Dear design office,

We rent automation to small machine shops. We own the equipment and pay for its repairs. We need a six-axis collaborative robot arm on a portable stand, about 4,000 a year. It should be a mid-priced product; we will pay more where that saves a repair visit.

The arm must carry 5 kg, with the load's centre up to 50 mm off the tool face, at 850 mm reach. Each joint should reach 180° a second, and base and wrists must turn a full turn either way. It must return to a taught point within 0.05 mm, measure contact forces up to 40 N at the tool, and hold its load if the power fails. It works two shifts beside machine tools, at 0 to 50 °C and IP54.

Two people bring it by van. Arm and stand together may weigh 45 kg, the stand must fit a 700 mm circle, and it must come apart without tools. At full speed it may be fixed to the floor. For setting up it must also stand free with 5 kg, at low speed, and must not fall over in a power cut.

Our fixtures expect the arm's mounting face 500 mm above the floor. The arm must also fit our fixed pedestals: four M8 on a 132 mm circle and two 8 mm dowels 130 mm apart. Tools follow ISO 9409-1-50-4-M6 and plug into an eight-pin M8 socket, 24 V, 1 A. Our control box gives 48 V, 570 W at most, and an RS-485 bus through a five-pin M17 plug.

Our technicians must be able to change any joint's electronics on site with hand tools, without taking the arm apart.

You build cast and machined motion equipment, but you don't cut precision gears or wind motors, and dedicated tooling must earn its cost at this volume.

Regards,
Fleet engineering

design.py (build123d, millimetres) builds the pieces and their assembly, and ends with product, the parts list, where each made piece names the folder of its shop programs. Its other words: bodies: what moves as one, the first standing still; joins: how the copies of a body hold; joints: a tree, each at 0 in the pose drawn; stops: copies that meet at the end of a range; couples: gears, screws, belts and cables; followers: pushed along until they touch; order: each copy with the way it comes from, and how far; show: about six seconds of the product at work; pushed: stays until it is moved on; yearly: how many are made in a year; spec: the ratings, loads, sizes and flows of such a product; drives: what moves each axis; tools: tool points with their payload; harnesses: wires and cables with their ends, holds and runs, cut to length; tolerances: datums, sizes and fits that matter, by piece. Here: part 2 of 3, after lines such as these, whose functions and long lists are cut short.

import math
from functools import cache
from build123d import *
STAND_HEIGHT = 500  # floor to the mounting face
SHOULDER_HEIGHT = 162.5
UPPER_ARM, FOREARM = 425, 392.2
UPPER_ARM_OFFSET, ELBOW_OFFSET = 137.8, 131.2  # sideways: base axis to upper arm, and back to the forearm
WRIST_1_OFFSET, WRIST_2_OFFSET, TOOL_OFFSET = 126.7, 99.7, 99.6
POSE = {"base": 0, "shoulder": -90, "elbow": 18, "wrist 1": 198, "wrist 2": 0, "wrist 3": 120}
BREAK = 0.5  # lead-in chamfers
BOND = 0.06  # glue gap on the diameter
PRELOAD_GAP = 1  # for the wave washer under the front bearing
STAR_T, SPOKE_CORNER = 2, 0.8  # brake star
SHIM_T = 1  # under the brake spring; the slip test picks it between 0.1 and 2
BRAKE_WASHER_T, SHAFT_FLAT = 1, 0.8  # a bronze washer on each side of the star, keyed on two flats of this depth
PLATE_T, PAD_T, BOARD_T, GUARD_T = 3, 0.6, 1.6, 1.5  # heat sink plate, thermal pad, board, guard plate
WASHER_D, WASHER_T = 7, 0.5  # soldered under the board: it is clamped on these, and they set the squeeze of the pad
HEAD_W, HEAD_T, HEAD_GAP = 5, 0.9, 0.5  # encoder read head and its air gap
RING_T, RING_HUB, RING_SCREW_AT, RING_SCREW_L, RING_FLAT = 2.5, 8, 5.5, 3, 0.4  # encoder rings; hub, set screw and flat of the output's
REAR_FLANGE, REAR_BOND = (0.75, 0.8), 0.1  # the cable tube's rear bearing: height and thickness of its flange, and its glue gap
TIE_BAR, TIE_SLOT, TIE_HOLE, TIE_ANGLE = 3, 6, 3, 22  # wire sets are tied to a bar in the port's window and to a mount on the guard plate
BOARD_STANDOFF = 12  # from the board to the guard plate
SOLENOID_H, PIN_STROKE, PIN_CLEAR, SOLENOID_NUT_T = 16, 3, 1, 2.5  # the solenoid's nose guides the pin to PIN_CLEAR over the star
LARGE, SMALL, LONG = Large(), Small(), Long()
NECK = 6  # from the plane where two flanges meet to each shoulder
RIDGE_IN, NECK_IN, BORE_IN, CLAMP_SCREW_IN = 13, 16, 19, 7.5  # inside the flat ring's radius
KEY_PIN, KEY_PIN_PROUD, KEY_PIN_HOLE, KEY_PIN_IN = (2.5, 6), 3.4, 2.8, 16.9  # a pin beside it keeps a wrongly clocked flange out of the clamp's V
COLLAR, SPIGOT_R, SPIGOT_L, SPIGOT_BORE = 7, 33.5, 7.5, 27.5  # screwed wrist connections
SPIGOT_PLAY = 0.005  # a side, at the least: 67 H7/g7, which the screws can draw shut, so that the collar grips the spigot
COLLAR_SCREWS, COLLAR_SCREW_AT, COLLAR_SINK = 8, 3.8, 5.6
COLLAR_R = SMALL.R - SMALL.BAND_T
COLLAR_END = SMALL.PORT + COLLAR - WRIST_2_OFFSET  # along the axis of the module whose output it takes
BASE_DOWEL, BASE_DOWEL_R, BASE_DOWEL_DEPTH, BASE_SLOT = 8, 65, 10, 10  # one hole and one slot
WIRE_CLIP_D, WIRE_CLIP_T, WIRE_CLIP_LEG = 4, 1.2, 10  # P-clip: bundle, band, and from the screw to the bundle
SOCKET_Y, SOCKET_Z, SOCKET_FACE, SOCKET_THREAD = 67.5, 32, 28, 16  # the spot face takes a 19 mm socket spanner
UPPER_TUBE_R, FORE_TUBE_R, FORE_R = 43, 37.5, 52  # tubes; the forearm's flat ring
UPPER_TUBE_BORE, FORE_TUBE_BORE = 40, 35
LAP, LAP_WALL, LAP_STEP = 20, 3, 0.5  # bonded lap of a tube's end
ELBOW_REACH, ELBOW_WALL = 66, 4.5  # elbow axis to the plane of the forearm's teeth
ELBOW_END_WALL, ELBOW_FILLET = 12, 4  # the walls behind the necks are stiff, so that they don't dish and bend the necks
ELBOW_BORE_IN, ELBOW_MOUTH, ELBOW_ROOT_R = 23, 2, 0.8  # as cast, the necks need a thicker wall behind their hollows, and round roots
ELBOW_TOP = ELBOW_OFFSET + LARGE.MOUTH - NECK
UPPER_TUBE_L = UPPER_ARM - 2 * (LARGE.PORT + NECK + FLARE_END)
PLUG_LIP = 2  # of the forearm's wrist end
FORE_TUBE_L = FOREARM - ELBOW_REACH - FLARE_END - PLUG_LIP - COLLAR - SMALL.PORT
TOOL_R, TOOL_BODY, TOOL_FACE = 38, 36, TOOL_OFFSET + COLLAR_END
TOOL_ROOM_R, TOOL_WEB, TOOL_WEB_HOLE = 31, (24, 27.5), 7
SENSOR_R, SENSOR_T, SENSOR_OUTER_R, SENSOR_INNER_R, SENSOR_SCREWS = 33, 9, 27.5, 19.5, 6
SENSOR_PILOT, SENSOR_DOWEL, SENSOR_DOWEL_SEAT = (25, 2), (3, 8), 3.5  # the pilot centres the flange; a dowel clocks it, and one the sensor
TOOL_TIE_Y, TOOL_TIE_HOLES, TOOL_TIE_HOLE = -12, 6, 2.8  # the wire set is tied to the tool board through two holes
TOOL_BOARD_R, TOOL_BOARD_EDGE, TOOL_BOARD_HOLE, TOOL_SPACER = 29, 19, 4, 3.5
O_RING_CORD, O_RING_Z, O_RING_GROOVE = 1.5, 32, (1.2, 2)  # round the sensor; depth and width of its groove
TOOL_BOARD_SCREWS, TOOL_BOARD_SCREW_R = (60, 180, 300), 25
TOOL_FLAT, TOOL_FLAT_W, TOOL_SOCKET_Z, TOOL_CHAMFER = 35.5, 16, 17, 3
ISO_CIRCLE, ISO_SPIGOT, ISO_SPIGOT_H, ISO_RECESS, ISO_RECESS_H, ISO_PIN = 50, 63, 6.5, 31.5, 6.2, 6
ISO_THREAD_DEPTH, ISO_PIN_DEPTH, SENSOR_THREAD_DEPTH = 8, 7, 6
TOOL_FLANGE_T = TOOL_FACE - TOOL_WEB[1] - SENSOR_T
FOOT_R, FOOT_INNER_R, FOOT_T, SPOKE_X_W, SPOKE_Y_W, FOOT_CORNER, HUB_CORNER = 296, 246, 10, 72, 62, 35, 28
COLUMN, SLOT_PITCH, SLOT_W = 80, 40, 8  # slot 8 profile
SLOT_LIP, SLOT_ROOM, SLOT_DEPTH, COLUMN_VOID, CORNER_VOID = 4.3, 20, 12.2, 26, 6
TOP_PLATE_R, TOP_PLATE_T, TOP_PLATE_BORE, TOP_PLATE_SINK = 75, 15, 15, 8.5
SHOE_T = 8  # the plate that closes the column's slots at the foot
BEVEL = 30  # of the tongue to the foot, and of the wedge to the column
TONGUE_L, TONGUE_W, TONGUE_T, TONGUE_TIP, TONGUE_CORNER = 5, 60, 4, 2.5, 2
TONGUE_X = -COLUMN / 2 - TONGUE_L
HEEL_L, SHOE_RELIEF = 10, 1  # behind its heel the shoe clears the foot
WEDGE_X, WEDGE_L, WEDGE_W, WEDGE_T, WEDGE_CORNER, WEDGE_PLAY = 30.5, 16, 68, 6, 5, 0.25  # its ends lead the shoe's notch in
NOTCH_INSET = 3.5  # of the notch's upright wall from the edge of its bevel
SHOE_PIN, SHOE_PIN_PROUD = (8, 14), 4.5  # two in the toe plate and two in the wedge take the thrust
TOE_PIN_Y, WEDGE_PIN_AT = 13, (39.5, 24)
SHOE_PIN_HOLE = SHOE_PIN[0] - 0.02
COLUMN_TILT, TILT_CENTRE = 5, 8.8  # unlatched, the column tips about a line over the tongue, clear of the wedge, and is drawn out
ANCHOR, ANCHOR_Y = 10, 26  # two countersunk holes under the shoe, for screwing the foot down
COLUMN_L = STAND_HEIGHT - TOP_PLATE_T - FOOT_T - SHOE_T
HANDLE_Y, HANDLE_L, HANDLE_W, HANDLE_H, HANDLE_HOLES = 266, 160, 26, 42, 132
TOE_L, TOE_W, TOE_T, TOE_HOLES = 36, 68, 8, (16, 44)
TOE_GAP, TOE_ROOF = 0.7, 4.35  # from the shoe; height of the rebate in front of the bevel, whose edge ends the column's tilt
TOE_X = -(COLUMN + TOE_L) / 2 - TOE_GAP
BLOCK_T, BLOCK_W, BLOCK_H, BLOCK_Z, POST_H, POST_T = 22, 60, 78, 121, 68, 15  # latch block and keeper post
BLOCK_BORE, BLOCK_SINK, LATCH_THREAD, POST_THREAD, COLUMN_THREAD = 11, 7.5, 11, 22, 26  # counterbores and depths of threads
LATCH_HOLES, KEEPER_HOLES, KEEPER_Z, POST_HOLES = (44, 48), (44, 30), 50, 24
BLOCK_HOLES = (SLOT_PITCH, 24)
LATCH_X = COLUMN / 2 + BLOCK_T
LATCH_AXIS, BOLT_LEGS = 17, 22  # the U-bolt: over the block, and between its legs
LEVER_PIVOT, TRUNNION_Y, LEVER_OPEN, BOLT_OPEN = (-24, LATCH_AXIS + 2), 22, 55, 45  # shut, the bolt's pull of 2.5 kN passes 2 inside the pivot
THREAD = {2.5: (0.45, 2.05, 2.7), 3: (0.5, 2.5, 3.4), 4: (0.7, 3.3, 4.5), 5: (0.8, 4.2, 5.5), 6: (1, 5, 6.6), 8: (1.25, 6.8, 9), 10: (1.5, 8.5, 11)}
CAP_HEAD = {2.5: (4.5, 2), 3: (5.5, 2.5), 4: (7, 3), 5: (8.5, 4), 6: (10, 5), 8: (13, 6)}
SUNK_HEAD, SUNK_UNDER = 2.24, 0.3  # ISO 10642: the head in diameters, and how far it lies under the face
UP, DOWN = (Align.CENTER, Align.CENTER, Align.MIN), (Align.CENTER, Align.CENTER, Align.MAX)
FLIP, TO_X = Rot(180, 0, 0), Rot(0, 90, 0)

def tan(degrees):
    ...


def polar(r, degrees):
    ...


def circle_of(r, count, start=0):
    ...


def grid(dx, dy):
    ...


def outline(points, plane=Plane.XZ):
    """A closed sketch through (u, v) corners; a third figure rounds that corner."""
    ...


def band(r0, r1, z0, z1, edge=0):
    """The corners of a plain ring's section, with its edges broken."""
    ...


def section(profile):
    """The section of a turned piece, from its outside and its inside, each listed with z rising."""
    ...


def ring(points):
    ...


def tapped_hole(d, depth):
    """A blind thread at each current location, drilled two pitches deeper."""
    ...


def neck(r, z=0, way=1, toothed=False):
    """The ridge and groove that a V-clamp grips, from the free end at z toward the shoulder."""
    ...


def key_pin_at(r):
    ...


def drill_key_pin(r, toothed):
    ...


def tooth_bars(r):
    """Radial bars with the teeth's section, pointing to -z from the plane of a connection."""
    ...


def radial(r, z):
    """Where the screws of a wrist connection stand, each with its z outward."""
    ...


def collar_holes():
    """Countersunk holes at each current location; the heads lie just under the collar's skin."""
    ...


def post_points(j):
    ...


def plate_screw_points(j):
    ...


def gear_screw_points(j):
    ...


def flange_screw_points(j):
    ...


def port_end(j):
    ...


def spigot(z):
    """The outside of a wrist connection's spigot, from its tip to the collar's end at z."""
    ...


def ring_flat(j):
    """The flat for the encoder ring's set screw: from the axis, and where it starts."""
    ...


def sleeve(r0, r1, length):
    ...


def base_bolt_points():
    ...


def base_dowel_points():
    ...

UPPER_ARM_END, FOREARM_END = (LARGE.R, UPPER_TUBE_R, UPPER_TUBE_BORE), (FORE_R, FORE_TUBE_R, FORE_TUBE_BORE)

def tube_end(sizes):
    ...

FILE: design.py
def make_forearm_elbow_end():
    return tube_end(FOREARM_END)


def wrist_end_profile():
    lap, bore = FORE_TUBE_BORE + LAP_STEP - BOND, FORE_TUBE_BORE - LAP_WALL + 1
    outside = spigot(0) + [(SPIGOT_R - SPIGOT_PLAY, 0.3), (FORE_TUBE_R, 0.3), (FORE_TUBE_R, PLUG_LIP), (lap, PLUG_LIP), (lap, PLUG_LIP + LAP - 1), (lap - BREAK, PLUG_LIP + LAP)]
    return outside, [(SPIGOT_BORE + BREAK, -SPIGOT_L), (SPIGOT_BORE, BREAK - SPIGOT_L), (SPIGOT_BORE, 0), (bore, 6), (bore, PLUG_LIP + LAP)]


def make_forearm_wrist_end():
    with BuildPart() as end:
        revolve(section(wrist_end_profile()), Axis.Z)
        with Locations(radial(SPIGOT_R, -COLLAR_SCREW_AT)):
            Hole(1.5, SPIGOT_R - SPIGOT_BORE + 1)
    return end.part


def tube_profile(r, bore, length):
    seat = [(bore + LAP_STEP + BREAK, 0), (bore + LAP_STEP, BREAK), (bore + LAP_STEP, LAP + 1), (bore, LAP + 2)]
    return [(r, 0), (r, length)], seat + [(at, length - z) for at, z in seat[::-1]]


UPPER_ARM_TUBE, FOREARM_TUBE = (UPPER_TUBE_R, UPPER_TUBE_BORE, UPPER_TUBE_L), (FORE_TUBE_R, FORE_TUBE_BORE, FORE_TUBE_L)


def arm_tube(sizes):
    with BuildPart() as tube:
        revolve(section(tube_profile(*sizes)), Axis.Z)
    return tube.part


def make_upper_arm_tube():
    return arm_tube(UPPER_ARM_TUBE)


def make_forearm_tube():
    return arm_tube(FOREARM_TUBE)


@cache
def elbow_body(wall=0):
    """A quarter bend from the elbow joint's flat ring to the forearm's; with a wall, the room in it."""
    x1, z1 = ELBOW_REACH - NECK, ELBOW_TOP - NECK
    with BuildPart() as bend:
        for angle in range(0, 91, 15):
            c, s = polar(1, angle)
            with BuildSketch(Plane((x1 * (1 - c), 0, z1 * (1 - s)), x_dir=(c, 0, s), z_dir=(s, 0, -c))):
                Circle(LARGE.R * c * c + FORE_R * s * s - wall)
        loft()
        if wall:
            split(bisect_by=Plane.XY.offset(z1 - ELBOW_END_WALL), keep=Keep.BOTTOM)
            split(bisect_by=Plane.YZ.offset(x1 - ELBOW_END_WALL), keep=Keep.BOTTOM)
            fillet(bend.faces().filter_by(GeomType.PLANE).edges(), ELBOW_FILLET)
    return bend.part


ELBOW_ENDS = ((LARGE.R, Pos(0, 0, ELBOW_TOP)), (FORE_R, Pos(ELBOW_REACH, 0, 0) * TO_X))


def elbow_neck(r):
    end, ridge, *roots = neck(r, 0, -1)
    return ring([(0, 0), end, ridge, *((*root, ELBOW_ROOT_R) for root in roots), (ridge[0], -NECK), (ridge[0], -NECK - 1), (0, -NECK - 1)])


def make_elbow_piece():
    with BuildPart() as elbow:
        add(elbow_body())
        for r, at in ELBOW_ENDS:
            with Locations(at):
                add(elbow_neck(r))
        add(elbow_body(ELBOW_WALL), mode=Mode.SUBTRACT)
        for r, at in ELBOW_ENDS:
            with Locations(at):
                CounterBoreHole(r - ELBOW_BORE_IN, r - BORE_IN, ELBOW_MOUTH, NECK + ELBOW_END_WALL + 1)
                add(tooth_bars(r), mode=Mode.SUBTRACT)
                add(ring(band(r - LARGE.BAND_T, r + 9, -NECK - LARGE.WEAR_W, 0)), mode=Mode.SUBTRACT)
                drill_key_pin(r, False)
    return elbow.part


# ================================================================ tool end
def tool_housing_profile():
    outside = [(COLLAR_R, 0), (COLLAR_R, COLLAR), (TOOL_R, COLLAR), (TOOL_R, TOOL_BODY - 0.3), (TOOL_R - 0.3, TOOL_BODY)]
    seat = SENSOR_R + 0.02
    inside = [(SPIGOT_R + BREAK, 0), (SPIGOT_R, BREAK), (SPIGOT_R, SPIGOT_L), (TOOL_ROOM_R, SPIGOT_L), (TOOL_ROOM_R, TOOL_WEB[0]), (TOOL_WEB_HOLE, TOOL_WEB[0]),
              (TOOL_WEB_HOLE, TOOL_WEB[1]), (seat, TOOL_WEB[1]), (seat, TOOL_BODY - BREAK), (seat + BREAK, TOOL_BODY)]
    return outside, inside


def sensor_points(r):
    return circle_of(r, SENSOR_SCREWS, 30)


def tool_board_points():
    return [polar(TOOL_BOARD_SCREW_R, angle) for angle in TOOL_BOARD_SCREWS]


TOOL_SOCKET_AT = Pos(TOOL_FLAT, 0, TOOL_SOCKET_Z) * TO_X


def make_tool_housing():
    depth, width = O_RING_GROOVE
    with BuildPart() as cup:
        revolve(section(tool_housing_profile()), Axis.Z)
        revolve(outline(band(SENSOR_R, SENSOR_R + depth, O_RING_Z - width / 2, O_RING_Z + width / 2)), Axis.Z, mode=Mode.SUBTRACT)
        with Locations(radial(COLLAR_R - 0.1, COLLAR_SCREW_AT)):
            collar_holes()
        with Locations(TOOL_SOCKET_AT):
            Box(TOOL_FLAT_W, 2 * TOOL_R, 5, align=UP, mode=Mode.SUBTRACT)
            Cylinder(4, 6, align=DOWN, mode=Mode.SUBTRACT)
        for points, d in ((sensor_points(SENSOR_OUTER_R), THREAD[3][2]), (tool_board_points(), 2.5), ([(SENSOR_OUTER_R, 0)], SENSOR_DOWEL[0] - 0.02)):
            with Locations([(x, y, TOOL_WEB[1]) for x, y in points]):
                Cylinder(d / 2, TOOL_WEB[1] - TOOL_WEB[0], align=DOWN, mode=Mode.SUBTRACT)
    return cup.part


def tool_flange_profile():
    """It stands on the sensor's hub only, so that all load goes through the sensor."""
    t, step, recess = TOOL_FLANGE_T, TOOL_FLANGE_T - ISO_SPIGOT_H, ISO_RECESS / 2
    outside = [(SENSOR_INNER_R + 3.5, 0), (SENSOR_INNER_R + 3.9, 0.4), (TOOL_R - 0.3, 0.4), (TOOL_R, 0.7), (TOOL_R, step - TOOL_CHAMFER), (TOOL_R - TOOL_CHAMFER, step),
               (ISO_SPIGOT / 2, step), (ISO_SPIGOT / 2, t - BREAK), (ISO_SPIGOT / 2 - BREAK, t)]
    pilot, depth = SENSOR_PILOT[0] / 2, SENSOR_PILOT[1] + 0.5
    return outside, [(pilot + BREAK, 0), (pilot, BREAK), (pilot, depth), (0, depth), (0, t - ISO_RECESS_H), (recess, t - ISO_RECESS_H), (recess, t - BREAK), (recess + BREAK, t)]


def make_tool_flange():
    with BuildPart() as flange:
        revolve(section(tool_flange_profile()), Axis.Z)
        with Locations([(x, y, TOOL_FLANGE_T) for x, y in circle_of(ISO_CIRCLE / 2, 4, 45)]):
            tapped_hole(6, ISO_THREAD_DEPTH)
        with Locations((ISO_CIRCLE / 2, 0, TOOL_FLANGE_T)):
            Hole(ISO_PIN / 2, ISO_PIN_DEPTH)
        with Locations([Pos(x, y, 0) * FLIP for x, y in sensor_points(SENSOR_INNER_R)]):
            tapped_hole(3, SENSOR_THREAD_DEPTH)
        with Locations((SENSOR_INNER_R, 0, 0)):
            Cylinder((SENSOR_DOWEL[0] - 0.02) / 2, SENSOR_DOWEL_SEAT + 0.5, align=UP, mode=Mode.SUBTRACT)
    return flange.part


def make_tool_board():
    with BuildPart() as board:
        with BuildSketch():
            Circle(TOOL_BOARD_R)
            with Locations((TOOL_BOARD_EDGE, 0)):  # room for the tool socket's wires
                Rectangle(TOOL_R, 2 * TOOL_R, align=(Align.MIN, Align.CENTER), mode=Mode.SUBTRACT)
            Circle(TOOL_BOARD_HOLE, mode=Mode.SUBTRACT)
            with Locations(tool_board_points()):
                Circle(THREAD[2.5][2] / 2, mode=Mode.SUBTRACT)
            with Locations([(side * TOOL_TIE_HOLES / 2, TOOL_TIE_Y) for side in (1, -1)]):
                Circle(TOOL_TIE_HOLE / 2, mode=Mode.SUBTRACT)
        extrude(amount=BOARD_T)
    return board.part


# ================================================================ stand
def handle_points():
    return grid(HANDLE_HOLES, 2 * HANDLE_Y)


def toe_points():
    return [(TOE_X + x, y) for x, y in grid(*TOE_HOLES)]


def keeper_post_points():
    return [(LATCH_X - POST_T / 2, side * POST_HOLES / 2) for side in (1, -1)]


def pin_pair(x, y):
    return [(x, y), (x, -y)]


def shoe_pin_points():
    return pin_pair(TOE_X, TOE_PIN_Y) + pin_pair(*WEDGE_PIN_AT)


def foot_sunk_holes():
    """Size and places: the keeper post is screwed from below, and the anchor holes open upward"""
    return (8, [Pos(x, y, 0) * FLIP for x, y in keeper_post_points()]), (ANCHOR, [Pos(0, side * ANCHOR_Y, FOOT_T) for side in (1, -1)])


def shoe_screws():
    return [Pos(x, y, SHOE_RELIEF) * FLIP for x, y in grid(SLOT_PITCH, SLOT_PITCH)]


def sunk_hole(d):
    CounterSinkHole(THREAD[d][2] / 2, SUNK_HEAD * d / 2 + SUNK_UNDER, counter_sink_angle=90)


def foot_outline():
    with BuildSketch() as windows:
        Circle(FOOT_INNER_R)
        Rectangle(2 * FOOT_R, SPOKE_X_W, mode=Mode.SUBTRACT)
        Rectangle(SPOKE_Y_W, 2 * FOOT_R, mode=Mode.SUBTRACT)
        fillet(windows.vertices().sort_by_distance((0, 0, 0))[4:], FOOT_CORNER)
        fillet(windows.vertices().sort_by_distance((0, 0, 0))[:4], HUB_CORNER)
    with BuildSketch() as blank:
        Circle(FOOT_R)
        add(windows.sketch, mode=Mode.SUBTRACT)
    return blank.sketch


def make_foot():
    with BuildPart() as foot:
        extrude(foot_outline(), FOOT_T)
        with Locations(handle_points() + toe_points()):
            Hole(3)
        with Locations(shoe_pin_points()):
            Hole(SHOE_PIN_HOLE / 2)
        for d, places in foot_sunk_holes():
            with Locations(places):
                sunk_hole(d)
    return foot.part


def wedge_outline(play=0, inset=0):
    """The lower edge of the wedge's bevel, drawn on past the wedge's back."""
    with BuildSketch() as edge:
        with Locations((WEDGE_X + WEDGE_L, 0)):
            RectangleRounded(2 * (WEDGE_L - inset), WEDGE_W + 2 * (play - inset), WEDGE_CORNER - inset)
    return edge.sketch


def make_wedge():
    with BuildPart() as wedge:
        extrude(wedge_outline(), SHOE_RELIEF)
        extrude(Pos(0, 0, SHOE_RELIEF) * wedge_outline(), WEDGE_T - SHOE_RELIEF, taper=BEVEL)
        split(bisect_by=Plane.YZ.offset(WEDGE_X + WEDGE_L), keep=Keep.BOTTOM)
        with Locations(pin_pair(*WEDGE_PIN_AT)):
            Hole(SHOE_PIN_HOLE / 2)
    return wedge.part


def shoe_outline():
    with BuildSketch() as blank:
        RectangleRounded(COLUMN, COLUMN, 4)
        with Locations((-COLUMN / 2, 0)):
            RectangleRounded(2 * TONGUE_L, TONGUE_W, TONGUE_CORNER)
        add(wedge_outline(WEDGE_PLAY, NOTCH_INSET), mode=Mode.SUBTRACT)
    return blank.sketch


def tongue_bevel_x(z):
    """Where the bevel between tongue and toe plate stands so high over the foot."""
    return TONGUE_X + (z - TONGUE_TIP) / tan(BEVEL)


def make_column_shoe():
    root, crest = -COLUMN / 2, tongue_bevel_x(TONGUE_T)
    with BuildPart() as shoe:
        extrude(shoe_outline(), SHOE_T)
        extrude(outline([(TONGUE_X, TONGUE_TIP), (crest, TONGUE_T), (root, TONGUE_T), (root, SHOE_T), (TONGUE_X, SHOE_T)]), COLUMN / 2, both=True, mode=Mode.SUBTRACT)
        with Locations((TONGUE_X + HEEL_L, 0, 0)):
            Box(COLUMN, COLUMN, SHOE_RELIEF, align=(Align.MIN, Align.CENTER, Align.MIN), mode=Mode.SUBTRACT)
        extrude(Pos(0, 0, SHOE_RELIEF) * wedge_outline(WEDGE_PLAY), SHOE_T - SHOE_RELIEF, taper=BEVEL, mode=Mode.SUBTRACT)
        with Locations(shoe_screws()):
            sunk_hole(8)
    return shoe.part


def column_section():
    """The profile's outline and its voids, as lists of corners."""
    face, lip, room, slot = COLUMN / 2, COLUMN / 2 - SLOT_LIP, SLOT_ROOM / 2, SLOT_W / 2
    half = [(face, slot + 0.6), (face - 0.6, slot), (lip, slot), (lip, room), (lip - 2.5, room), (face - SLOT_DEPTH, slot + 0.5)]
    side = [p for y in (-SLOT_PITCH / 2, SLOT_PITCH / 2) for p in [(x, y - w) for x, w in half] + [(x, y + w) for x, w in half[::-1]]]
    side += [(face - 4 + x, face - 4 + y) for x, y in (polar(4, angle) for angle in range(0, 91, 15))]
    corner = [(face - 5.5 + x, face - 5.5 + y) for x, y in grid(CORNER_VOID, CORNER_VOID)]
    arm = [(COLUMN_VOID / 2, -COLUMN_VOID / 2), (face - 18, -7), (face - 4, -7), (face - 4, 7), (face - 18, 7)]

    def turned(points, quarter):
        return turned([(-y, x) for x, y in points], quarter - 1) if quarter else points

    return [p for k in range(4) for p in turned(side, k)], [[p for k in range(4) for p in turned(arm, k)]] + [turned(corner, k) for k in range(4)]


def make_column():
    rim, voids = column_section()
    with BuildPart() as column:
        with BuildSketch():
            Polygon(*rim, align=None)
            for void in voids:
                Polygon(*void, align=None, mode=Mode.SUBTRACT)
            with Locations(grid(SLOT_PITCH, SLOT_PITCH)):
                Circle(THREAD[8][1] / 2, mode=Mode.SUBTRACT)
        extrude(amount=COLUMN_L)
        with Locations([(x, y, z) for x, y in grid(SLOT_PITCH, SLOT_PITCH) for z in (0, COLUMN_L)]):
            Cylinder(4, 2 * COLUMN_THREAD, mode=Mode.SUBTRACT)
    return column.part


def make_top_plate():
    with BuildPart() as plate:
        Cylinder(TOP_PLATE_R, TOP_PLATE_T, align=UP)
        chamfer(plate.edges().filter_by(GeomType.CIRCLE), BREAK)
        with Locations([(x, y, TOP_PLATE_T) for x, y in grid(SLOT_PITCH, SLOT_PITCH)]):
            CounterBoreHole(THREAD[8][2] / 2, TOP_PLATE_BORE / 2, TOP_PLATE_SINK)
        with Locations(base_bolt_points()):
            Hole(4)
        with Locations(base_dowel_points()):
            Hole((BASE_DOWEL - 0.02) / 2)
    return plate.part


def toe_outline():
    with BuildSketch() as blank:
        RectangleRounded(TOE_L, TOE_W, 2)
        with Locations(grid(*TOE_HOLES)):
            Circle(THREAD[6][2] / 2, mode=Mode.SUBTRACT)
    return blank.sketch


def make_toe_plate():
    back, crest, front = tongue_bevel_x(0) - TOE_X, tongue_bevel_x(TOE_ROOF) - TOE_X, TOE_L / 2
    with BuildPart() as plate:
        extrude(toe_outline(), TOE_T)
        extrude(outline([(back, 0), (front, 0), (front, TOE_ROOF), (crest, TOE_ROOF)]), TOE_W / 2, both=True, mode=Mode.SUBTRACT)
        with Locations(pin_pair(0, TOE_PIN_Y)):
            Cylinder(SHOE_PIN_HOLE / 2, SHOE_PIN_PROUD + 1, align=UP, mode=Mode.SUBTRACT)
    return plate.part


def make_latch_block():
    """Lies with z away from the column and y upward."""
    with BuildPart() as block:
        Box(BLOCK_W, BLOCK_H, BLOCK_T, align=UP)
        with Locations([(x, y, BLOCK_T) for x, y in grid(*BLOCK_HOLES)]):
            CounterBoreHole(THREAD[6][2] / 2, BLOCK_BORE / 2, BLOCK_SINK)
        with Locations([(x, y, BLOCK_T) for x, y in grid(*LATCH_HOLES)]):
            tapped_hole(5, LATCH_THREAD)
    return block.part


def make_keeper_post():
    """Lies with z away from the column and y upward from its foot."""
    with BuildPart() as post:
        Box(BLOCK_W, POST_H, POST_T, align=(Align.CENTER, Align.MIN, Align.MIN))
        with Locations([(x, KEEPER_Z - FOOT_T + y, POST_T) for x, y in grid(*KEEPER_HOLES)]):
            tapped_hole(5, LATCH_THREAD)
        with Locations([Pos(side * POST_HOLES / 2, 0, POST_T / 2) * Rot(90, 0, 0) for side in (1, -1)]):
            tapped_hole(8, POST_THREAD)
    return post.part


# ================================================================ bought parts
def screw(d, length, head, key, socket):
    """A screw from the outline of its head, with a hexagon socket."""
    tip = 0.12 * d
    with BuildPart() as piece:
        revolve(outline([(0, -length), (d / 2 - tip, -length), (d / 2, tip - length), *head, (0, head[-1][1])]), Axis.Z)
        with BuildSketch(Plane.XY.offset(head[-1][1])):
            RegularPolygon(key / 2, 6, major_radius=False)
        extrude(amount=-socket, mode=Mode.SUBTRACT)
    return piece.part


def make_cap_screw(d, length):
    r, key = CAP_HEAD[d][0] / 2, CAP_HEAD[d][1]
    return screw(d, length, [(d / 2, 0), (r, 0), (r, 0.9 * d), (r - 0.09 * d, d)], key, 0.55 * d)


def make_sunk_screw(d, length, head=None):
    r = (head or SUNK_HEAD * d) / 2
    return screw(d, length, [(d / 2, d / 2 - r), (r, 0)], round(0.65 * d), 0.44 * d)


def make_button_screw(d, length):
    return screw(d, length, [(d / 2, 0), (0.95 * d, 0), (0.95 * d, 0.08 * d), (0.8 * d, 0.3 * d), (0.42 * d, 0.55 * d)], round(0.65 * d), 0.35 * d)


def make_set_screw(d, length):
    return screw(d, length, [(d / 2, 0)], d / 2, 0.4 * d)


def make_o_ring(bore, cord):
    with BuildPart() as seal:
        Torus((bore + cord) / 2, cord / 2)
    return seal.part


def make_dowel(d, length):
    end = d / 10
    return ring([(0, 0), (d / 2 - end, 0), (d / 2, end), (d / 2, length - end), (d / 2 - end, length), (0, length)])


def make_standoff(length, stud):
    with BuildPart() as standoff:
        with BuildSketch():
            RegularPolygon(5.5 / 2, 6, major_radius=False)
        extrude(amount=length)
        Cylinder(1.5, stud, align=DOWN)
        with Locations((0, 0, length)):
            Hole(1.5, 7)
    return standoff.part


def make_bearing_ring(size, outer):
    bore, outside, width = size
    gap, mid, ball = bore / 2 + 0.16 * (outside - bore), width / 2, 0.2 * width
    if outer:
        return ring([(gap + 0.25, 0), (outside / 2 - 0.3, 0), (outside / 2, 0.3), (outside / 2, width - 0.3), (outside / 2 - 0.3, width), (gap + 0.25, width),
                     (gap + 0.25, mid + ball - 0.2), (gap + ball + 0.05, mid), (gap + 0.25, mid - ball + 0.2)])
    return ring([(bore / 2, 0.3), (bore / 2 + 0.3, 0), (gap, 0), (gap, mid - ball), (gap + ball, mid), (gap, mid + ball), (gap, width),
                 (bore / 2 + 0.3, width), (bore / 2, width - 0.3)])


def make_flanged_bearing_ring(size):
    (height, thickness), (_, outside, width) = REAR_FLANGE, size
    with BuildPart() as piece:
        add(make_bearing_ring(size, outer=True))
        revolve(outline(band(outside / 2 - 0.4, outside / 2 + height, width - thickness, width)), Axis.Z)
    return piece.part


def make_flexspline(j):
    """The hat-shaped flexspline with the outer ring of the crossed roller bearing."""
    cup, ring_z, race = j.TEETH_R - 0.7, j.SEAT - j.GEAR_RING, j.RACE_R + 0.3
    mid = ring_z + 0.4 * j.GEAR_RING
    with BuildPart() as piece:
        revolve(outline([(cup, j.GEAR_FACE + 1), (j.TEETH_R, j.GEAR_FACE + 1), (j.TEETH_R, j.SEAT - 1.2), (race, j.SEAT - 1.2), (race, mid + 1.6), (race + 1.6, mid), (race, mid - 1.6),
                         (race, ring_z), (j.GEAR_R - 0.01, ring_z), (j.GEAR_R - 0.01, j.SEAT - BREAK), (j.GEAR_R - BREAK, j.SEAT), (race + 1, j.SEAT), (race, j.SEAT - 0.5), (cup, j.SEAT - 0.5)]), Axis.Z)
        with Locations(gear_screw_points(j)):
            Cylinder(THREAD[j.GEAR_SCREW][2] / 2, 2 * j.R, mode=Mode.SUBTRACT)
    return piece.part


def make_circular_spline(j):
    """The circular spline with the inner ring of the crossed roller bearing."""
    back, teeth, mid = j.GEAR_FACE + j.TEETH_W, j.TEETH_R + 0.1, j.SEAT - 0.6 * j.GEAR_RING
    with BuildPart() as piece:
        revolve(outline([(teeth, j.GEAR_FACE), (j.SPLINE_R - BREAK, j.GEAR_FACE), (j.SPLINE_R, j.GEAR_FACE + BREAK), (j.SPLINE_R, back), (j.RACE_R, back),
                         (j.RACE_R, mid - 1.8), (j.RACE_R + 1.8, mid), (j.RACE_R, mid + 1.8), (j.RACE_R, j.SEAT - 2.5), (teeth + 1.5, j.SEAT - 2.5), (teeth + 1.5, back), (teeth, back)]), Axis.Z)
        with Locations([(x, y, j.GEAR_FACE) for x, y in flange_screw_points(j)]):
            Cylinder(j.GEAR_SCREW / 2, 8, align=UP, mode=Mode.SUBTRACT)
    return piece.part


def make_wave_generator(j):
    bore, hub, rim, front, back = j.CAM_D / 2, j.MIDDLE[0] / 2 + 1.4, j.TEETH_R - 0.8, j.GEAR_FACE + 1, j.GEAR_FACE + j.TEETH_W
    return ring([(bore, front), (rim, front), (rim, back), (hub + 2, back), (hub + 2, j.MIDDLE_Z - 2), (hub, j.MIDDLE_Z),
                 (hub - 1, j.MIDDLE_Z), (hub - 1, j.MIDDLE_Z - 0.8), (bore, j.MIDDLE_Z - 0.8)])


def make_stator(j):
    return ring(band(j.GAP_D / 2, j.STATOR_D / 2, j.STACK_0, j.STACK_1, 0.3))


def make_end_winding(j):
    r0, r1 = j.GAP_D / 2 + 1.3, j.WINDING_R
    return ring([(r0, 0), (r1, 0), (r1, j.WINDING, 1.5), (r0, j.WINDING, 1.5)])


def make_rotor(j):
    return ring(band(j.ROTOR_D / 2, j.GAP_D / 2 - 0.6, j.ROTOR_0, j.ROTOR_1, 0.4))


def wave_washer(size, fitted):
    return sleeve(size[0] / 2, size[1] / 2, fitted)


def make_brake_shim(j):
    return sleeve(j.STAR_D / 2, j.SHIM_D / 2, SHIM_T)


def make_brake_spring(j):
    return wave_washer(j.BRAKE_SPRING, j.SPRING_ROOM)


def make_bearing_spring(j):
    return wave_washer(j.BEARING_SPRING, PRELOAD_GAP)


def make_circlip(j):
    (groove, thickness), (back, lug, gap) = j.CLIP_SIZE, j.CLIP_FORM
    r, eye = groove / 2, gap / 2 + 2
    with BuildPart() as clip:
        with BuildSketch():
            with Locations((0, 0.2 * back)):
                Circle(r + 0.8 * back)
            Rectangle(gap + 8, 2 * r, align=(Align.CENTER, Align.MAX))
            Circle(r + lug, mode=Mode.INTERSECT)
            Circle(r, mode=Mode.SUBTRACT)
            Rectangle(gap, 2 * r, align=(Align.CENTER, Align.MAX), mode=Mode.SUBTRACT)
            with Locations([(x, -math.sqrt((r + lug - 2) ** 2 - eye ** 2)) for x in (eye, -eye)]):
                Circle(1, mode=Mode.SUBTRACT)
        extrude(amount=thickness)
    return clip.part


def make_solenoid(j):
    nose, r, guide = j.SOLENOID_THREAD / 2, j.SOLENOID_D / 2, j.PIN_D / 2 + 0.05
    return ring([(guide, -j.NOSE_L), (nose - BREAK, -j.NOSE_L), (nose, BREAK - j.NOSE_L), (nose, 0), (r, 0), (r, SOLENOID_H - BREAK), (r - BREAK, SOLENOID_H), (0, SOLENOID_H),
                 (0, SOLENOID_H - 3), (guide + 1, SOLENOID_H - 3), (guide + 1, 2), (guide, 2)])


def make_brake_pin(j):
    """Drawn pulled in, flush with its guide; the solenoid's spring drops it between the spokes."""
    r, tip = j.PIN_D / 2, -j.NOSE_L
    return ring([(0, tip), (r - 0.3, tip), (r, tip + 0.3), (r, 2 + PIN_STROKE), (r + 1, 2 + PIN_STROKE), (r + 1, SOLENOID_H - 3), (0, SOLENOID_H - 3)])


def make_solenoid_nut(j):
    with BuildPart() as nut:
        with BuildSketch():
            RegularPolygon(j.SOLENOID_NUT / 2, 6, major_radius=False)
            Circle(j.SOLENOID_THREAD / 2, mode=Mode.SUBTRACT)
        extrude(amount=SOLENOID_NUT_T)
    return nut.part


def make_motor_encoder_ring(j):
    return ring(band(j.RING_D / 2, j.RING_R, j.SHAFT_END - RING_T, j.SHAFT_END, 0.3))


def make_output_encoder_ring(j):
    """The cable tube's shoulder sets its air gap, and the set screw, at 0.1 N m on the tube's flat, its zero."""
    bore, z = j.RING_SEAT / 2, j.OUTPUT_RING
    hub = bore + RING_SCREW_L
    with BuildPart() as piece:
        revolve(outline([(bore, z + 0.15), (bore + 0.15, z), (j.RING_R, z), (j.RING_R, z + RING_T), (hub, z + RING_T), (hub, z + RING_HUB), (bore, z + RING_HUB)]), Axis.Z)
        with Locations(Pos(0, 0, z + RING_SCREW_AT) * TO_X):
            Cylinder(1.5, hub + 0.5, align=UP, mode=Mode.SUBTRACT)
    return piece.part


def make_read_head():
    with BuildPart() as head:
        Box(HEAD_W, HEAD_W, HEAD_T, align=UP)
    return head.part


def make_tie_mount(j):
    """A post that clips into the guard plate; the tie goes through the eye in its head."""
    shank, barb = TIE_HOLE / 2, -GUARD_T - 0.1
    with BuildPart() as mount:
        revolve(outline([(0, -3.6), (shank - 0.4, -3.6), (shank + 0.4, barb), (shank, barb), (shank, 0), (3, 0), (3, 1), (1.6, 2), (1.6, j.TIE_H - 3), (0, j.TIE_H - 3)]), Axis.Z)
        Box(1, 2 * TIE_HOLE, 4, align=DOWN, mode=Mode.SUBTRACT)
        with Locations((0, 0, j.TIE_H - 1.8)):
            Box(5, 3.4, 3.6)
            Box(3, 3.4, 1.4, mode=Mode.SUBTRACT)
    return mount.part


def make_output_seal(j):
    lip, case, z = j.SEAL_R, j.GEAR_R + 0.55, j.SEAL_Z
    return ring([(lip + 0.6, z), (case, z), (case, z + 4), (case - 1.3, z + 4), (case - 1.3, z + 1.2), (lip + 1.8, z + 1.2), (lip + 1, z + 3.4), (lip, z + 3.2), (lip, z + 2.6)])

def make_force_sensor():
    with BuildPart() as sensor:
        revolve(outline(band(2, SENSOR_R, 0, SENSOR_T, BREAK)), Axis.Z)
        with Locations(sensor_points(SENSOR_OUTER_R)):
            Cylinder(1.5, 7, align=UP, mode=Mode.SUBTRACT)
        with Locations([Pos(x, y, 0) * FLIP for x, y in sensor_points(SENSOR_INNER_R)]):
            CounterBoreHole(THREAD[3][2] / 2, 3, 4)
        Cylinder(SENSOR_INNER_R + 4.5, 0.5, align=UP, mode=Mode.SUBTRACT)  # the hub stands clear of the housing
        revolve(outline(band(2, SENSOR_PILOT[0] / 2 - 0.01, SENSOR_T - 1, SENSOR_T + SENSOR_PILOT[1], 0.3)), Axis.Z)
        depth = SENSOR_DOWEL[1] - SENSOR_DOWEL_SEAT + 0.5
        with BuildSketch(Pos(SENSOR_OUTER_R, 0, 0), Pos(SENSOR_INNER_R, 0, SENSOR_T - depth)):
            SlotCenterToCenter(0.6, SENSOR_DOWEL[0] + 0.02)
        extrude(amount=depth, mode=Mode.SUBTRACT)
    return sensor.part


def make_panel_socket(thread, behind, hexagon, coupling, nose, contacts):
    with BuildPart() as socket:
        Cylinder(thread / 2, behind, align=DOWN)
        with BuildSketch():
            RegularPolygon(hexagon / 2, 6, major_radius=False)
        extrude(amount=thread / 4)
        Cylinder(coupling / 2, nose, align=UP)
        with Locations([(x, y, nose) for x, y in circle_of(thread / 4, contacts)]):
            Hole(thread / 20, 4)
    return socket.part


def make_wire_clip():
    r, t = WIRE_CLIP_D / 2 + WIRE_CLIP_T, WIRE_CLIP_T
    with BuildPart() as clip:
        with BuildSketch(Plane.XZ):
            with Locations((-WIRE_CLIP_LEG, 0)):
                Rectangle(WIRE_CLIP_LEG + 5, 2 * t, align=(Align.MIN, Align.MIN))
            with Locations((-WIRE_CLIP_LEG, r)):
                Circle(r)
                Circle(r - t, mode=Mode.SUBTRACT)
        extrude(amount=5, both=True)
        fillet(clip.edges().filter_by(Axis.Z).group_by(Axis.X)[-1], 4)
        Hole(2.2)
    return clip.part


def make_arm_plug():
    return ring([(8.5, 5), (10.5, 5), (10.5, 20), (9, 21), (9, 36), (5.5, 46), (0, 46), (0, 14), (8.5, 14)])


def make_tool_socket_cap():
    """A domed cap."""
    return ring([(4, 2.5), (5, 2.5), (5, 13, 4.5), (0, 13), (0, 9), (4, 9)])


def make_handle():
    half, foot = HANDLE_L / 2, HANDLE_L / 2 - 32
    with BuildPart() as handle:
        extrude(outline([(-half, 0), (-foot, 0), (2 - foot, 18, 10), (14 - foot, HANDLE_H - 13, 10), (foot - 14, HANDLE_H - 13, 10), (foot - 2, 18, 10), (foot, 0), (half, 0),
                         (half - 1, 20, 8), (half - 24, HANDLE_H, 14), (24 - half, HANDLE_H, 14), (1 - half, 20, 8)]), HANDLE_W / 2, both=True)
        chamfer([e for f in handle.faces().filter_by(Axis.Y) for e in f.edges() if e.center().Z > 1], 3)
        with Locations([(side * HANDLE_HOLES / 2, 0, HANDLE_H) for side in (1, -1)]):
            CounterBoreHole(THREAD[6][2] / 2, 5.5, HANDLE_H - 11)
    return handle.part


def make_slot_nut():
    with BuildPart() as nut:
        extrude(outline([(-3.9, 1.2), (-3.9, 0), (-6.75, 0), (-6.75, -4), (-4, -6.4), (4, -6.4), (6.75, -4), (6.75, 0), (3.9, 0), (3.9, 1.2)]), 11, both=True)
        Hole(3)
    return nut.part


def make_latch_base():
    """The latch's parts lie like its block: z away from the column, y upward."""
    with BuildPart() as base:
        with BuildSketch():
            RectangleRounded(LATCH_HOLES[0] + 12, LATCH_HOLES[1] + 16, 4)
            with Locations(grid(*LATCH_HOLES)):
                Circle(THREAD[5][2] / 2, mode=Mode.SUBTRACT)
        extrude(amount=3)
        for x in (-7.5, 5):
            extrude(outline([(-32, 3), (-32, 27, 7), (-16, 27, 7), (4, 3)], Plane.YZ.offset(x)), 2.5, dir=(1, 0, 0))
        with Locations(Pos(0, *LEVER_PIVOT) * TO_X):
            Cylinder(3, 15.6)
    return base.part


def make_latch_lever():
    """Shut, it lies on the base, past dead centre."""
    with BuildPart() as lever:
        extrude(outline([(-31, 12, 5), (16, 3), (30, 3, 8), (62, 35, 10), (90, 35), (90, 49), (45, 51, 20), (-31, 28, 5)], Plane.YZ), 5, both=True)
        extrude(outline([(66, 33), (136, 33, 7), (136, 51, 7), (66, 52)], Plane.YZ), 6.5, both=True)  # dipped grip
        with Locations(Pos(0, *LEVER_PIVOT) * TO_X):
            Hole(3)
        with Locations(Pos(0, TRUNNION_Y, LATCH_AXIS) * TO_X):
            Hole(6)
    return lever.part


def make_latch_bolt():
    """The U-bolt with its trunnion and nuts."""
    bow, leg = KEEPER_Z - BLOCK_Z, BOLT_LEGS / 2
    with BuildPart() as bolt:
        with BuildLine(Plane.XY.offset(LATCH_AXIS)):
            Line((leg, 50), (leg, bow))
            CenterArc((0, bow), leg, 0, -180)
            Line((-leg, bow), (-leg, 50))
        with BuildSketch(Plane((leg, 50, LATCH_AXIS), z_dir=(0, 1, 0))):
            Circle(3)
        sweep()
        with Locations(Pos(0, TRUNNION_Y, LATCH_AXIS) * TO_X):
            Cylinder(6, BOLT_LEGS + 10)
        with BuildSketch([Plane((x, TRUNNION_Y, LATCH_AXIS), x_dir=(0, 0, 1), z_dir=(0, 1, 0)) for x in (leg, -leg)]):
            RegularPolygon(4.5, 6, major_radius=False)
        extrude(amount=12, both=True)
    return bolt.part


def make_latch_keeper():
    with BuildPart() as keeper:
        with BuildSketch():
            RectangleRounded(KEEPER_HOLES[0] + 12, KEEPER_HOLES[1] + 18, 4)
            with Locations(grid(*KEEPER_HOLES)):
                Circle(THREAD[5][2] / 2, mode=Mode.SUBTRACT)
        extrude(amount=3)
        with Locations((0, -1, 0)):
            Cylinder(BOLT_LEGS / 2 - 4, LATCH_AXIS + 6, align=UP)
        with Locations((0, -2.5, LATCH_AXIS + 6)):  # a lip keeps the bow on
            Cylinder(BOLT_LEGS / 2 - 4, 2.5, align=DOWN)
    return keeper.part


# ================================================================ pieces
GREY, BLUE, BRIGHT = "#b3afa8 paint", "#a9d3e3 plastic", "aluminium"
WROUGHT, STRONG = "aluminium 6061-T6", "aluminium 7075-T6"
PIECES = {}


def made(material, finish, *names):
    for name in names:
        PIECES[name] = {"folder": name.lower().replace(" ", "_"), "material": material, "finish": finish}


def bought(name, sold_as, material=None, finish=None, grams=None, **more):
    PIECES[name] = {"bought": sold_as, **({"material": material, "finish": finish, "grams": grams} if material else {}), **more}


def threads(d, points, z0, z1, male=False, pitch=None):
    return [{"male": male, "d": d, "pitch": pitch or THREAD[d][0], "from": [x, y, z0], "to": [x, y, z1]} for x, y in points]


made("aluminium A380", GREY, "Large housing", "Small housing", "Long housing")
made("aluminium A356", GREY, "Elbow piece")
made(WROUGHT, BRIGHT, "Base", "Upper arm tube", "Forearm tube", "Upper arm end", "Forearm elbow end", "Forearm wrist end", "Tool housing", "Tool flange",
     "Top plate", "Latch block", "Keeper post")
made(STRONG, BRIGHT, "Clamp half", "Tapped clamp half", "Forearm clamp half", "Tapped forearm clamp half")
made("rubber NBR", "black rubber", "Large flat ring", "Forearm flat ring", "Small flat ring")
made("aluminium 6063-T6", BRIGHT, "Column")
made("mild steel S235", "#bdb9ae paint", "Foot")
made("mild steel S235", "black paint", "Toe plate")
made("mild steel S235", "zinc steel", "Column shoe")
made("steel C45", "blackened steel", "Wedge")
made("FR4", "green plastic", "Tool board")
CENTRE = [(0, 0)]
WAVE_WASHER = "wave spring washer {} x {} x {}, free height {}, {} N as fitted"
WAVE_SPRING = "crest-to-crest wave spring {} x {} x {}, free height {}, {} N as fitted"
BEARING = "thin section ball bearing {} x {} x {}, sealed both sides (2RS), radial"
# Gear units, output seals, encoder rings and solenoids are made to the maker's order, and the motors' leads leave sideways
# The brakes run dry, bronze on hard steel. Each is run in and set by its shim to slip at 1.8 or 0.29 N m, which the springs give at a friction of 0.3.
# At the joint that is 184 and 30 N m, and 122 to 214 and 20 to 35 as the friction drifts from 0.2 to 0.35: over the 109 and 12 N m of weight and payload
# and, with a quarter more for the gears' own friction, under the 284 and 54 N m that they bear for a moment.
for j, gear, motor, slip, bearings, grams in (
        (LARGE, "size 25, 101 to 1, 67 N m", "85 x 13, 48 V, 1.4 N m, wound for 3100 rpm", 1.8, ((4.3, 22), (4.5, 26), (1, 4.4)), (620, 570, 250, 164, 84, 120, 14, 22, 3.2, 6.4, 0.8, 20, 4.5, 5.3)),
        (SMALL, "size 14, 101 to 1, 7.8 N m", "50 x 14, 48 V, 0.42 N m, 3800 rpm", 0.29, ((2.1, 7), (2.2, 8), (0.85, 2.1)), (190, 200, 50, 69, 21.5, 49, 7, 10, 1, 2.2, 0.2, 11, 2.8, 1.9))):
    n = j.NAME
    made("PC-ABS", BLUE, f"{n} lid")
    made("foam", "grey rubber", f"{n} lid gasket")
    made(STRONG, BRIGHT, f"{n} output flange")
    made("alloy steel 42CrMo4", "steel", f"{n} motor shaft")
    made(WROUGHT, BRIGHT, f"{n} cable tube")
    made("alloy steel 42CrMo4", "blackened steel", f"{n} brake star")
    made("phosphor bronze", "bronze", f"{n} brake washer")
    made("aluminium 5052-H32", BRIGHT, f"{n} heat sink plate")
    made("silicone", "grey rubber", f"{n} thermal pad")
    made("FR4", "green plastic", f"{n} drive board")
    made("stainless steel 304", "stainless steel", f"{n} guard plate")
    made("PTFE", "white plastic", f"{n} wear ring")
    unit = f"strain wave reducer, hollow hat unit {gear}, with crossed roller bearing"
    bought(f"{n} flexspline", unit, "alloy steel", "grey steel", grams[0])
    bought(f"{n} circular spline", unit, "bearing steel", "bright steel", grams[1], threads=threads(j.GEAR_SCREW, flange_screw_points(j), j.GEAR_FACE, j.GEAR_FACE + 8))
    bought(f"{n} wave generator", unit, "bearing steel", "bright steel", grams[2])
    bought(f"{n} stator", f"frameless torque motor stator {motor}", "laminated silicon steel", "steel", grams[3])
    bought(f"{n} end winding", f"frameless torque motor stator {motor}", "copper, potted", "copper", grams[4])
    bought(f"{n} rotor", f"frameless torque motor rotor {motor}", "steel ring with neodymium magnets", "nickel", grams[5])
    for where, size, (rating, weight) in zip(("front", "middle", "rear"), (j.FRONT, j.MIDDLE, j.REAR), bearings):
        for side, share in (("inner", 0.35), ("outer", 0.65)):
            bought(f"{n} {where} bearing {side} ring", "flanged " * (size is j.REAR) + BEARING.format(*size) + f", {rating} kN", "bearing steel", "steel", round(share * weight, 1))
    bought(f"{n} brake spring", WAVE_SPRING.format(*j.BRAKE_SPRING) + f", for a brake of {slip} N m", "spring steel", "steel", grams[9])
    bought(f"{n} brake shim", f"shim ring {j.STAR_D} x {j.SHIM_D} x {SHIM_T}, steel, DIN 988", "steel strip, cold rolled", "steel", grams[13])
    bought(f"{n} bearing spring", WAVE_WASHER.format(*j.BEARING_SPRING), "spring steel", "steel", grams[10], flexible=True)
    bought(f"{n} circlip", f"external circlip DIN471 {j.STAR_D} x {j.CLIP_SIZE[1]}", "spring steel", "blackened steel", grams[8], flexible=True)
    bought(f"{n} motor encoder ring", f"magnetic encoder ring {2 * j.RING_R}, bore {j.RING_D}, axial, nonius track", "stainless steel 430", "dark grey steel", grams[6])
    bought(f"{n} output encoder ring", f"absolute magnetic encoder ring {2 * j.RING_R}, bore {j.RING_SEAT}, axial, with hub", "stainless steel 430", "dark grey steel", grams[7],
           threads=[{"male": False, "d": 3, "pitch": THREAD[3][0], **{end: [j.RING_SEAT / 2 + x, 0, j.OUTPUT_RING + RING_SCREW_AT] for end, x in (("from", RING_SCREW_L), ("to", -0.3))}}])
    solenoid = f"tubular pull solenoid {j.SOLENOID_D} x {SOLENOID_H}, 12 V, 1.5 W, stroke {PIN_STROKE}, spring return, guided locking pin {j.PIN_D}, brake release"
    bought(f"{n} brake solenoid", solenoid, "zinc steel", "zinc steel", grams[11], threads=threads(j.SOLENOID_THREAD, CENTRE, 0, -j.NOSE_L, True, 1))
    bought(f"{n} brake pin", solenoid, "hardened steel", "steel", grams[12])
    bought(f"{n} solenoid nut", f"panel nut M{j.SOLENOID_THREAD} x 1, hexagon {j.SOLENOID_NUT}, {SOLENOID_NUT_T} thick", "mild steel", "zinc steel", round(j.SOLENOID_NUT ** 2 / 130, 1),
           threads=threads(j.SOLENOID_THREAD, CENTRE, 0, SOLENOID_NUT_T, pitch=1))
    bought(f"{n} tie mount", f"push-in stand-off mount for a cable tie, {j.TIE_H} high, hole {TIE_HOLE}", "PA6", "white plastic", 0.2)
    bought(f"{n} output seal", f"rotary shaft seal {2 * j.SEAL_R} x {2 * j.GEAR_R + 1} x 4, nbr", "rubber NBR", "black rubber", round(j.SEAL_R / 5))
    bought(f"{n} gear screw", f"ISO4762 M{j.GEAR_SCREW}x{j.GEAR_SCREW_L}")
    bought(f"{n} flange screw, thread lock", f"ISO4762 M{j.GEAR_SCREW}x{j.FLANGE_SCREW_L}")
bought("Board washer", f"tinned brass solder washer 3.2 x {WASHER_D} x {WASHER_T}, on tape", "brass", "nickel", 0.13)
bought("Encoder read head", "magnetic absolute encoder sensor, nonius, 3.3 V, SPI, DFN16 5 x 5", "epoxy", "black plastic", 0.07)
for name, length, stud in (("Board standoff", BOARD_STANDOFF, 10), *((f"Lid standoff {n} mm", n, 6) for n in (15, 20, 25))):
    bought(name, f"nickel-plated steel spacer stud M3 x {length} + {stud}, hexagon 5.5", "mild steel", "nickel", round(0.22 * length, 1),
           threads=threads(3, CENTRE, 0, -stud, True) + threads(3, CENTRE, length, length - 7))
bought("Wrist screw, thread lock", "countersunk Torx screw ISO14581 M3x10, T10", "steel 10.9", "steel", 0.6, threads=threads(3, CENTRE, -1.3, -10, True))
bought("Force torque sensor", "six-axis force torque sensor 66 x 9, 50 N and 10 N m over the tared tool, overload stops to 1000 N and 60 N m, 3.3 V, serial output",
       "aluminium", BRIGHT, 64, threads=threads(3, sensor_points(SENSOR_OUTER_R), 0, 7))
bought("Board spacer", f"brass spacer sleeve 2.7 x 5 x {TOOL_SPACER}", "brass", "nickel", 0.4)
bought("Tool socket", "circular connector M8 A, 8 pins, panel, front mount, 30 V, 1.5 A, with leads", "brass", "nickel", 5,
       threads=threads(8, CENTRE, 0, -6, True, 0.5) + threads(8, CENTRE, 2, 9, True, 1))
bought("Tool socket cap", "sealing cap for a circular connector M8", "PA6", "#b4b4b8 plastic", 0.5, threads=threads(8, CENTRE, 2.5, 9, pitch=1))
bought("Base socket", "circular connector M17, 5 pins, panel, front mount, 60 V, 14 A, solder cups", "brass", "nickel", 32,
       threads=threads(SOCKET_THREAD, CENTRE, 0, -15, True, 1.5) + threads(17, CENTRE, 4, 14, True, 1))
bought("Wire clip", f"nylon P-clip {WIRE_CLIP_D} mm, 10 wide, M4, black", "PA6", "black plastic", 0.55, flexible=True)
bought("Arm cable plug", "circular plug M17, 5 pins, moulded on the arm cable", "TPU", "black plastic", 35, threads=threads(17, CENTRE, 5, 14, pitch=1))
bought("Handle", "bridge handle 132, glass-filled nylon", "PA6-GF30", "#38383a plastic", 95)
bought("Slot nut", "T-slot nut for profile, slot 8, M6, steel", "mild steel", "zinc steel", 13.8, threads=threads(6, CENTRE, 1.2, -6.4))
for name, finish, weight in (("Latch base", "black paint", 100), ("Latch lever", "black paint", 140), ("Latch bolt", "zinc steel", 95)):
    bought(name, "latch toggle clamp with U-bolt M6, 3400 N", "mild steel", finish, weight)
bought("Latch keeper", "catch plate for a U-bolt M6", "mild steel", "black paint", 85)
# All screws, standoffs and solenoids in the arm are set with thread lock, but for the lid screws and the earth screw
for name, sold_as in (("Lid screw", "ISO7380 M3x8"), ("Clamp screw", "ISO4762 M5x20"), ("Sensor hub screw", "ISO4762 M3x10"), ("Sensor rim screw", "ISO4762 M3x10"),
                      ("Tool board screw", "ISO4762 M2.5x8"), ("Earth screw", "ISO4762 M4x8"), ("Base bolt", "ISO4762 M8x25"), ("Top plate screw", "ISO4762 M8x25"),
                      ("Base dowel", "ISO2338 8x20"), ("Column screw", "ISO10642 M8x30"), ("Post screw", "ISO10642 M8x30"), ("Handle screw", "ISO4762 M6x20"),
                      ("Toe screw", "ISO7380 M6x16"), ("Block screw", "ISO4762 M6x25"), ("Latch screw", "ISO7380 M5x12"),
                      *((name, "ISO2338 {}x{}".format(*size)) for name, size in (("Shoe pin", SHOE_PIN), ("Key pin", KEY_PIN), ("Sensor dowel", SENSOR_DOWEL))),
                      ("Clip washer", "ISO7089 M4"), ("Clip screw", "ISO7380 M4x10"), ("Brake plate screw", "ISO10642 M3x8"),
                      ("Encoder set screw, thread lock", f"ISO4026 M3x{RING_SCREW_L}"), ("Sensor O-ring", f"ORING {2 * SENSOR_R}x{O_RING_CORD}")):
    bought(name, sold_as)
for name in ("Lid screw", "Toe screw", "Latch screw", "Base bolt"):
    PIECES[name]["finish"] = "zinc steel"

# ================================================================ where the modules stand
# OUTPUT is the frame of a module's output flange, HOUSING that of its housing.
PORT_AT = Pos(port_end(LARGE), 0, 0) * TO_X
OUTPUT_AT = Pos(0, 0, LARGE.MOUTH - NECK)
BASE_AT = Pos(0, 0, STAND_HEIGHT)
TOE_LINE = {"at": [TONGUE_X, 0, FOOT_T + TILT_CENTRE], "axis": [0, -1, 0]}
OUTPUT, HOUSING = {}, {}
OUTPUT["base"] = BASE_AT * Pos(0, 0, SHOULDER_HEIGHT)
HOUSING["base"] = OUTPUT["base"] * Rot(0, 0, POSE["base"])
OUTPUT["shoulder"] = HOUSING["base"] * Pos(UPPER_ARM_OFFSET, 0, 0) * TO_X
HOUSING["shoulder"] = OUTPUT["shoulder"] * Rot(0, 0, POSE["shoulder"])
HOUSING["elbow"] = HOUSING["shoulder"] * Pos(UPPER_ARM, 0, 0) * Rot(0, 0, 180)
OUTPUT["elbow"] = HOUSING["elbow"] * Rot(0, 0, POSE["elbow"])
ELBOW_AT = OUTPUT["elbow"] * Pos(0, 0, -ELBOW_OFFSET)
HOUSING["wrist 1"] = ELBOW_AT * Pos(FOREARM, 0, 0) * Rot(0, 180, 0)
OUTPUT["wrist 1"] = HOUSING["wrist 1"] * Rot(0, 0, POSE["wrist 1"])
HOUSING["wrist 2"] = OUTPUT["wrist 1"] * Pos(0, 0, -WRIST_1_OFFSET) * Rot(0, -90, 0)
OUTPUT["wrist 2"] = HOUSING["wrist 2"] * Rot(0, 0, POSE["wrist 2"])
HOUSING["wrist 3"] = OUTPUT["wrist 2"] * Pos(0, 0, -WRIST_2_OFFSET) * Rot(0, -90, 0)
OUTPUT["wrist 3"] = HOUSING["wrist 3"] * Rot(0, 0, POSE["wrist 3"])
TOOL_AT = OUTPUT["wrist 3"] * Pos(0, 0, COLLAR_END) * FLIP

# axis: its module, the link that carries the housing, the link that carries the output
LINKS = ("stand", "shoulder link", "upper arm", "forearm", "wrist 1 link", "wrist 2 link", "tool end")
AXES = {"base": (LARGE, LINKS[1], LINKS[0]), "shoulder": (LARGE, LINKS[2], LINKS[1]), "elbow": (LARGE, LINKS[2], LINKS[3]),
        "wrist 1": (SMALL, LINKS[3], LINKS[4]), "wrist 2": (LONG, LINKS[4], LINKS[5]), "wrist 3": (SMALL, LINKS[5], LINKS[6])}

# ================================================================ copies and their order of assembly
PLACES, BODIES, JOINS, IN = {}, {link: [] for link in ("foot", *LINKS)}, [], {axis: {} for axis in AXES}


def copies(piece, body, places):
    """Sets copies of a piece on a body, and gives their names."""
    first = len(PLACES.setdefault(piece, []))
    PLACES[piece] += places
    names = [f"{piece}-{k + 1}" for k in range(first, first + len(places))]
    BODIES.setdefault(body, []).extend(names)
    return names


def one(piece, body, place):
    return copies(piece, body, [place])[0]


def point(frame, x=0, y=0, z=0):
    return [round(v, 3) for v in (frame * Pos(x, y, z)).position]


def way(frame, x=0, y=0, z=0):
    return [round(v, 6) for v in (frame * Pos(x, y, z)).position - frame.position]


def put(names, frame=None, travel=0):
    """A step: the copies come in along the frame's z, from the side that the travel's sign gives."""
    step = {"put": [names] if isinstance(names, str) else names}
    return {**step, "from": way(frame, z=math.copysign(1, travel)), "travel": abs(travel)} if travel else step


def group(name, steps, frame, travel):
    return [{"group": name, "steps": steps}, put(f"@{name}", frame, travel)]


def module_steps(axis):
    """One joint module, built on the bench without its lid."""
    j, fixed, output = AXES[axis]
    f, o, rotor, part = HOUSING[axis], OUTPUT[axis], f"{axis} rotor", IN[axis]

    def own(role, body=fixed, z=0):
        part[role] = one(f"{j.NAME} {role}", body, (o if body == output else f) * Pos(0, 0, z))
        return part[role]

    part["housing"] = one("Long housing" if j is LONG else f"{j.NAME} housing", fixed, f)
    windings = copies(f"{j.NAME} end winding", fixed, [f * Pos(0, 0, j.STACK_1), f * Pos(0, 0, j.STACK_0) * FLIP])
    heads = copies("Encoder read head", fixed, [*(f * Pos(x, 0, j.BOARD + BOARD_T) for x in (-j.HEAD_R, j.HEAD_R)), f * Pos(0, -j.HEAD_R, j.BOARD) * FLIP])
    washers = copies("Board washer", fixed, [f * Pos(x, y, j.BOARD - WASHER_T) for x, y in post_points(j)])
    solenoid_at = f * Pos(*polar(j.PIN_R, j.PIN_ANGLE), j.PLATE + PLATE_T)
    ring_at = f * Rot(0, 0, 180 if j is LARGE else 205)  # a key reaches its set screw over the low side of the rim
    part.update(winding=windings[0], mount=one(f"{j.NAME} tie mount", fixed, f * Rot(0, 0, TIE_ANGLE) * Pos(j.TIE_R, 0, j.GUARD + GUARD_T)),
                solenoid=one(f"{j.NAME} brake solenoid", fixed, solenoid_at), pin=one(f"{j.NAME} brake pin", f"{axis} brake pin", solenoid_at),
                tube=one(f"{j.NAME} cable tube", output, ring_at), star=one(f"{j.NAME} brake star", f"{axis} brake star", f * Pos(0, 0, j.STAR) * Rot(0, 0, j.PIN_ANGLE + 180 / j.SPOKES)))
    steps = [
        put(part["housing"]),
        put([own("stator"), *windings], f, 90),
        put([own("middle bearing outer ring", fixed, j.MIDDLE_Z), own("middle bearing inner ring", rotor, j.MIDDLE_Z)], f, -50),
        *group(f"{axis} shaft", [put(own("motor shaft", rotor)), put(own("rotor", rotor), f, 40)], f, 130),
        put([own("flexspline"), own("circular spline", output), own("wave generator", rotor)], f, -50),
        put(copies(f"{j.NAME} gear screw", fixed, [f * Pos(x, y, j.SEAT - j.GEAR_RING) * FLIP for x, y in gear_screw_points(j)]), f, -60),
        put(own("output seal"), f, -20),
        put([own("front bearing outer ring", output, j.FRONT_Z), own("front bearing inner ring", rotor, j.FRONT_Z)], f, -20),
        *group(f"{axis} output", [put(own("output flange", output)), put(part["tube"], f, 30), put(own("bearing spring", output, j.FRONT_Z - PRELOAD_GAP), f, 110)], f, -120),
        put(copies(f"{j.NAME} flange screw, thread lock", output, [o * Pos(x, y, j.GEAR_FACE - j.FLANGE_T) * FLIP for x, y in flange_screw_points(j)]), f, -30),
        put(own("brake shim", rotor, j.STACK_1), f, 60),
        put(own("brake spring", rotor, j.STACK_1 + SHIM_T), f, 60),
        put(own("brake washer", rotor, j.STAR - BRAKE_WASHER_T), f, 60),
        put(part["star"], f, 60),
        put(one(f"{j.NAME} brake washer", rotor, f * Pos(0, 0, j.STAR + STAR_T)), f, 60),
        put(own("circlip", rotor, j.CLIP), f, 60),
        put(own("motor encoder ring", rotor), f, 60),
        *group(f"{axis} plate", [put(own("heat sink plate", fixed, j.PLATE)), put([part["solenoid"], part["pin"]], f, 20),
                                 put(one(f"{j.NAME} solenoid nut", fixed, solenoid_at * Pos(0, 0, -PLATE_T - SOLENOID_NUT_T)), f, -20)], f, 60),
        put(copies("Brake plate screw", fixed, [f * Pos(x, y, j.PLATE + PLATE_T - SUNK_UNDER) for x, y in plate_screw_points(j)]), f, 60),
        put(own("thermal pad", fixed, j.BOARD - (WASHER_T + PAD_T) / 2), f, 60),
        *group(f"{axis} board", [put(own("drive board", fixed, j.BOARD)), put(heads[:2], f, 10), put([heads[2], *washers], f, -10)], f, 60),
        put(copies("Board standoff", fixed, [f * Pos(x, y, j.BOARD + BOARD_T) for x, y in post_points(j)]), f, 60),
        put(one(f"{j.NAME} output encoder ring", output, ring_at), f, 50),
        put(one("Encoder set screw, thread lock", output, ring_at * Pos(ring_flat(j)[0] + RING_SCREW_L, 0, j.OUTPUT_RING + RING_SCREW_AT) * TO_X), ring_at * TO_X, j.R),
        *group(f"{axis} guard", [put(own("guard plate", fixed, j.GUARD)), put(part["mount"], f, 10),
                                 put([own("rear bearing outer ring", fixed, j.REAR_Z), own("rear bearing inner ring", output, j.REAR_Z)], f, 10)], f, 40),
        put([one(f"Lid standoff {n} mm", fixed, f * Pos(x, y, j.GUARD + GUARD_T)) for n, (x, y) in zip(j.LID_STANDOFFS, post_points(j))], f, 40),
        put(own("wear ring", output, j.MOUTH + 0.1), f, -20)]
    for a, b, how in (("stator", "housing", "glue"), ("rotor", "motor shaft", "glue"), ("wave generator", "motor shaft", "press"),
                      ("middle bearing outer ring", "housing", "glue"), ("middle bearing inner ring", "motor shaft", "press"),
                      ("front bearing inner ring", "motor shaft", "press"),  # its outer ring slides in the flange, on the wave washer
                      ("output seal", "housing", "press"), ("tube", "output flange", "glue"), ("circlip", "motor shaft", "snap"),
                      ("motor encoder ring", "motor shaft", "glue"), ("rear bearing outer ring", "guard plate", "glue"), ("mount", "guard plate", "snap")):
        JOINS.append([part[a], part[b], how])
    JOINS.extend([copy, part["drive board"], "solder"] for copy in heads + washers)
    return steps


FLAT_RINGS = []


def flat_ring(piece, body, place, seat):
    FLAT_RINGS.append(one(piece, body, place))
    JOINS.append([FLAT_RINGS[-1], seat, "press"])  # it holds by its own stretch, on the clamp or collar too


def key_pin(body, at, seat, r=LARGE.R):
    """The clocking pin of the connection at that frame."""
    pin = one("Key pin", body, at * key_pin_at(r) * Pos(0, 0, KEY_PIN_PROUD - KEY_PIN[1]))
    JOINS.append([pin, seat, "press"])
    return put(pin, at, 10)
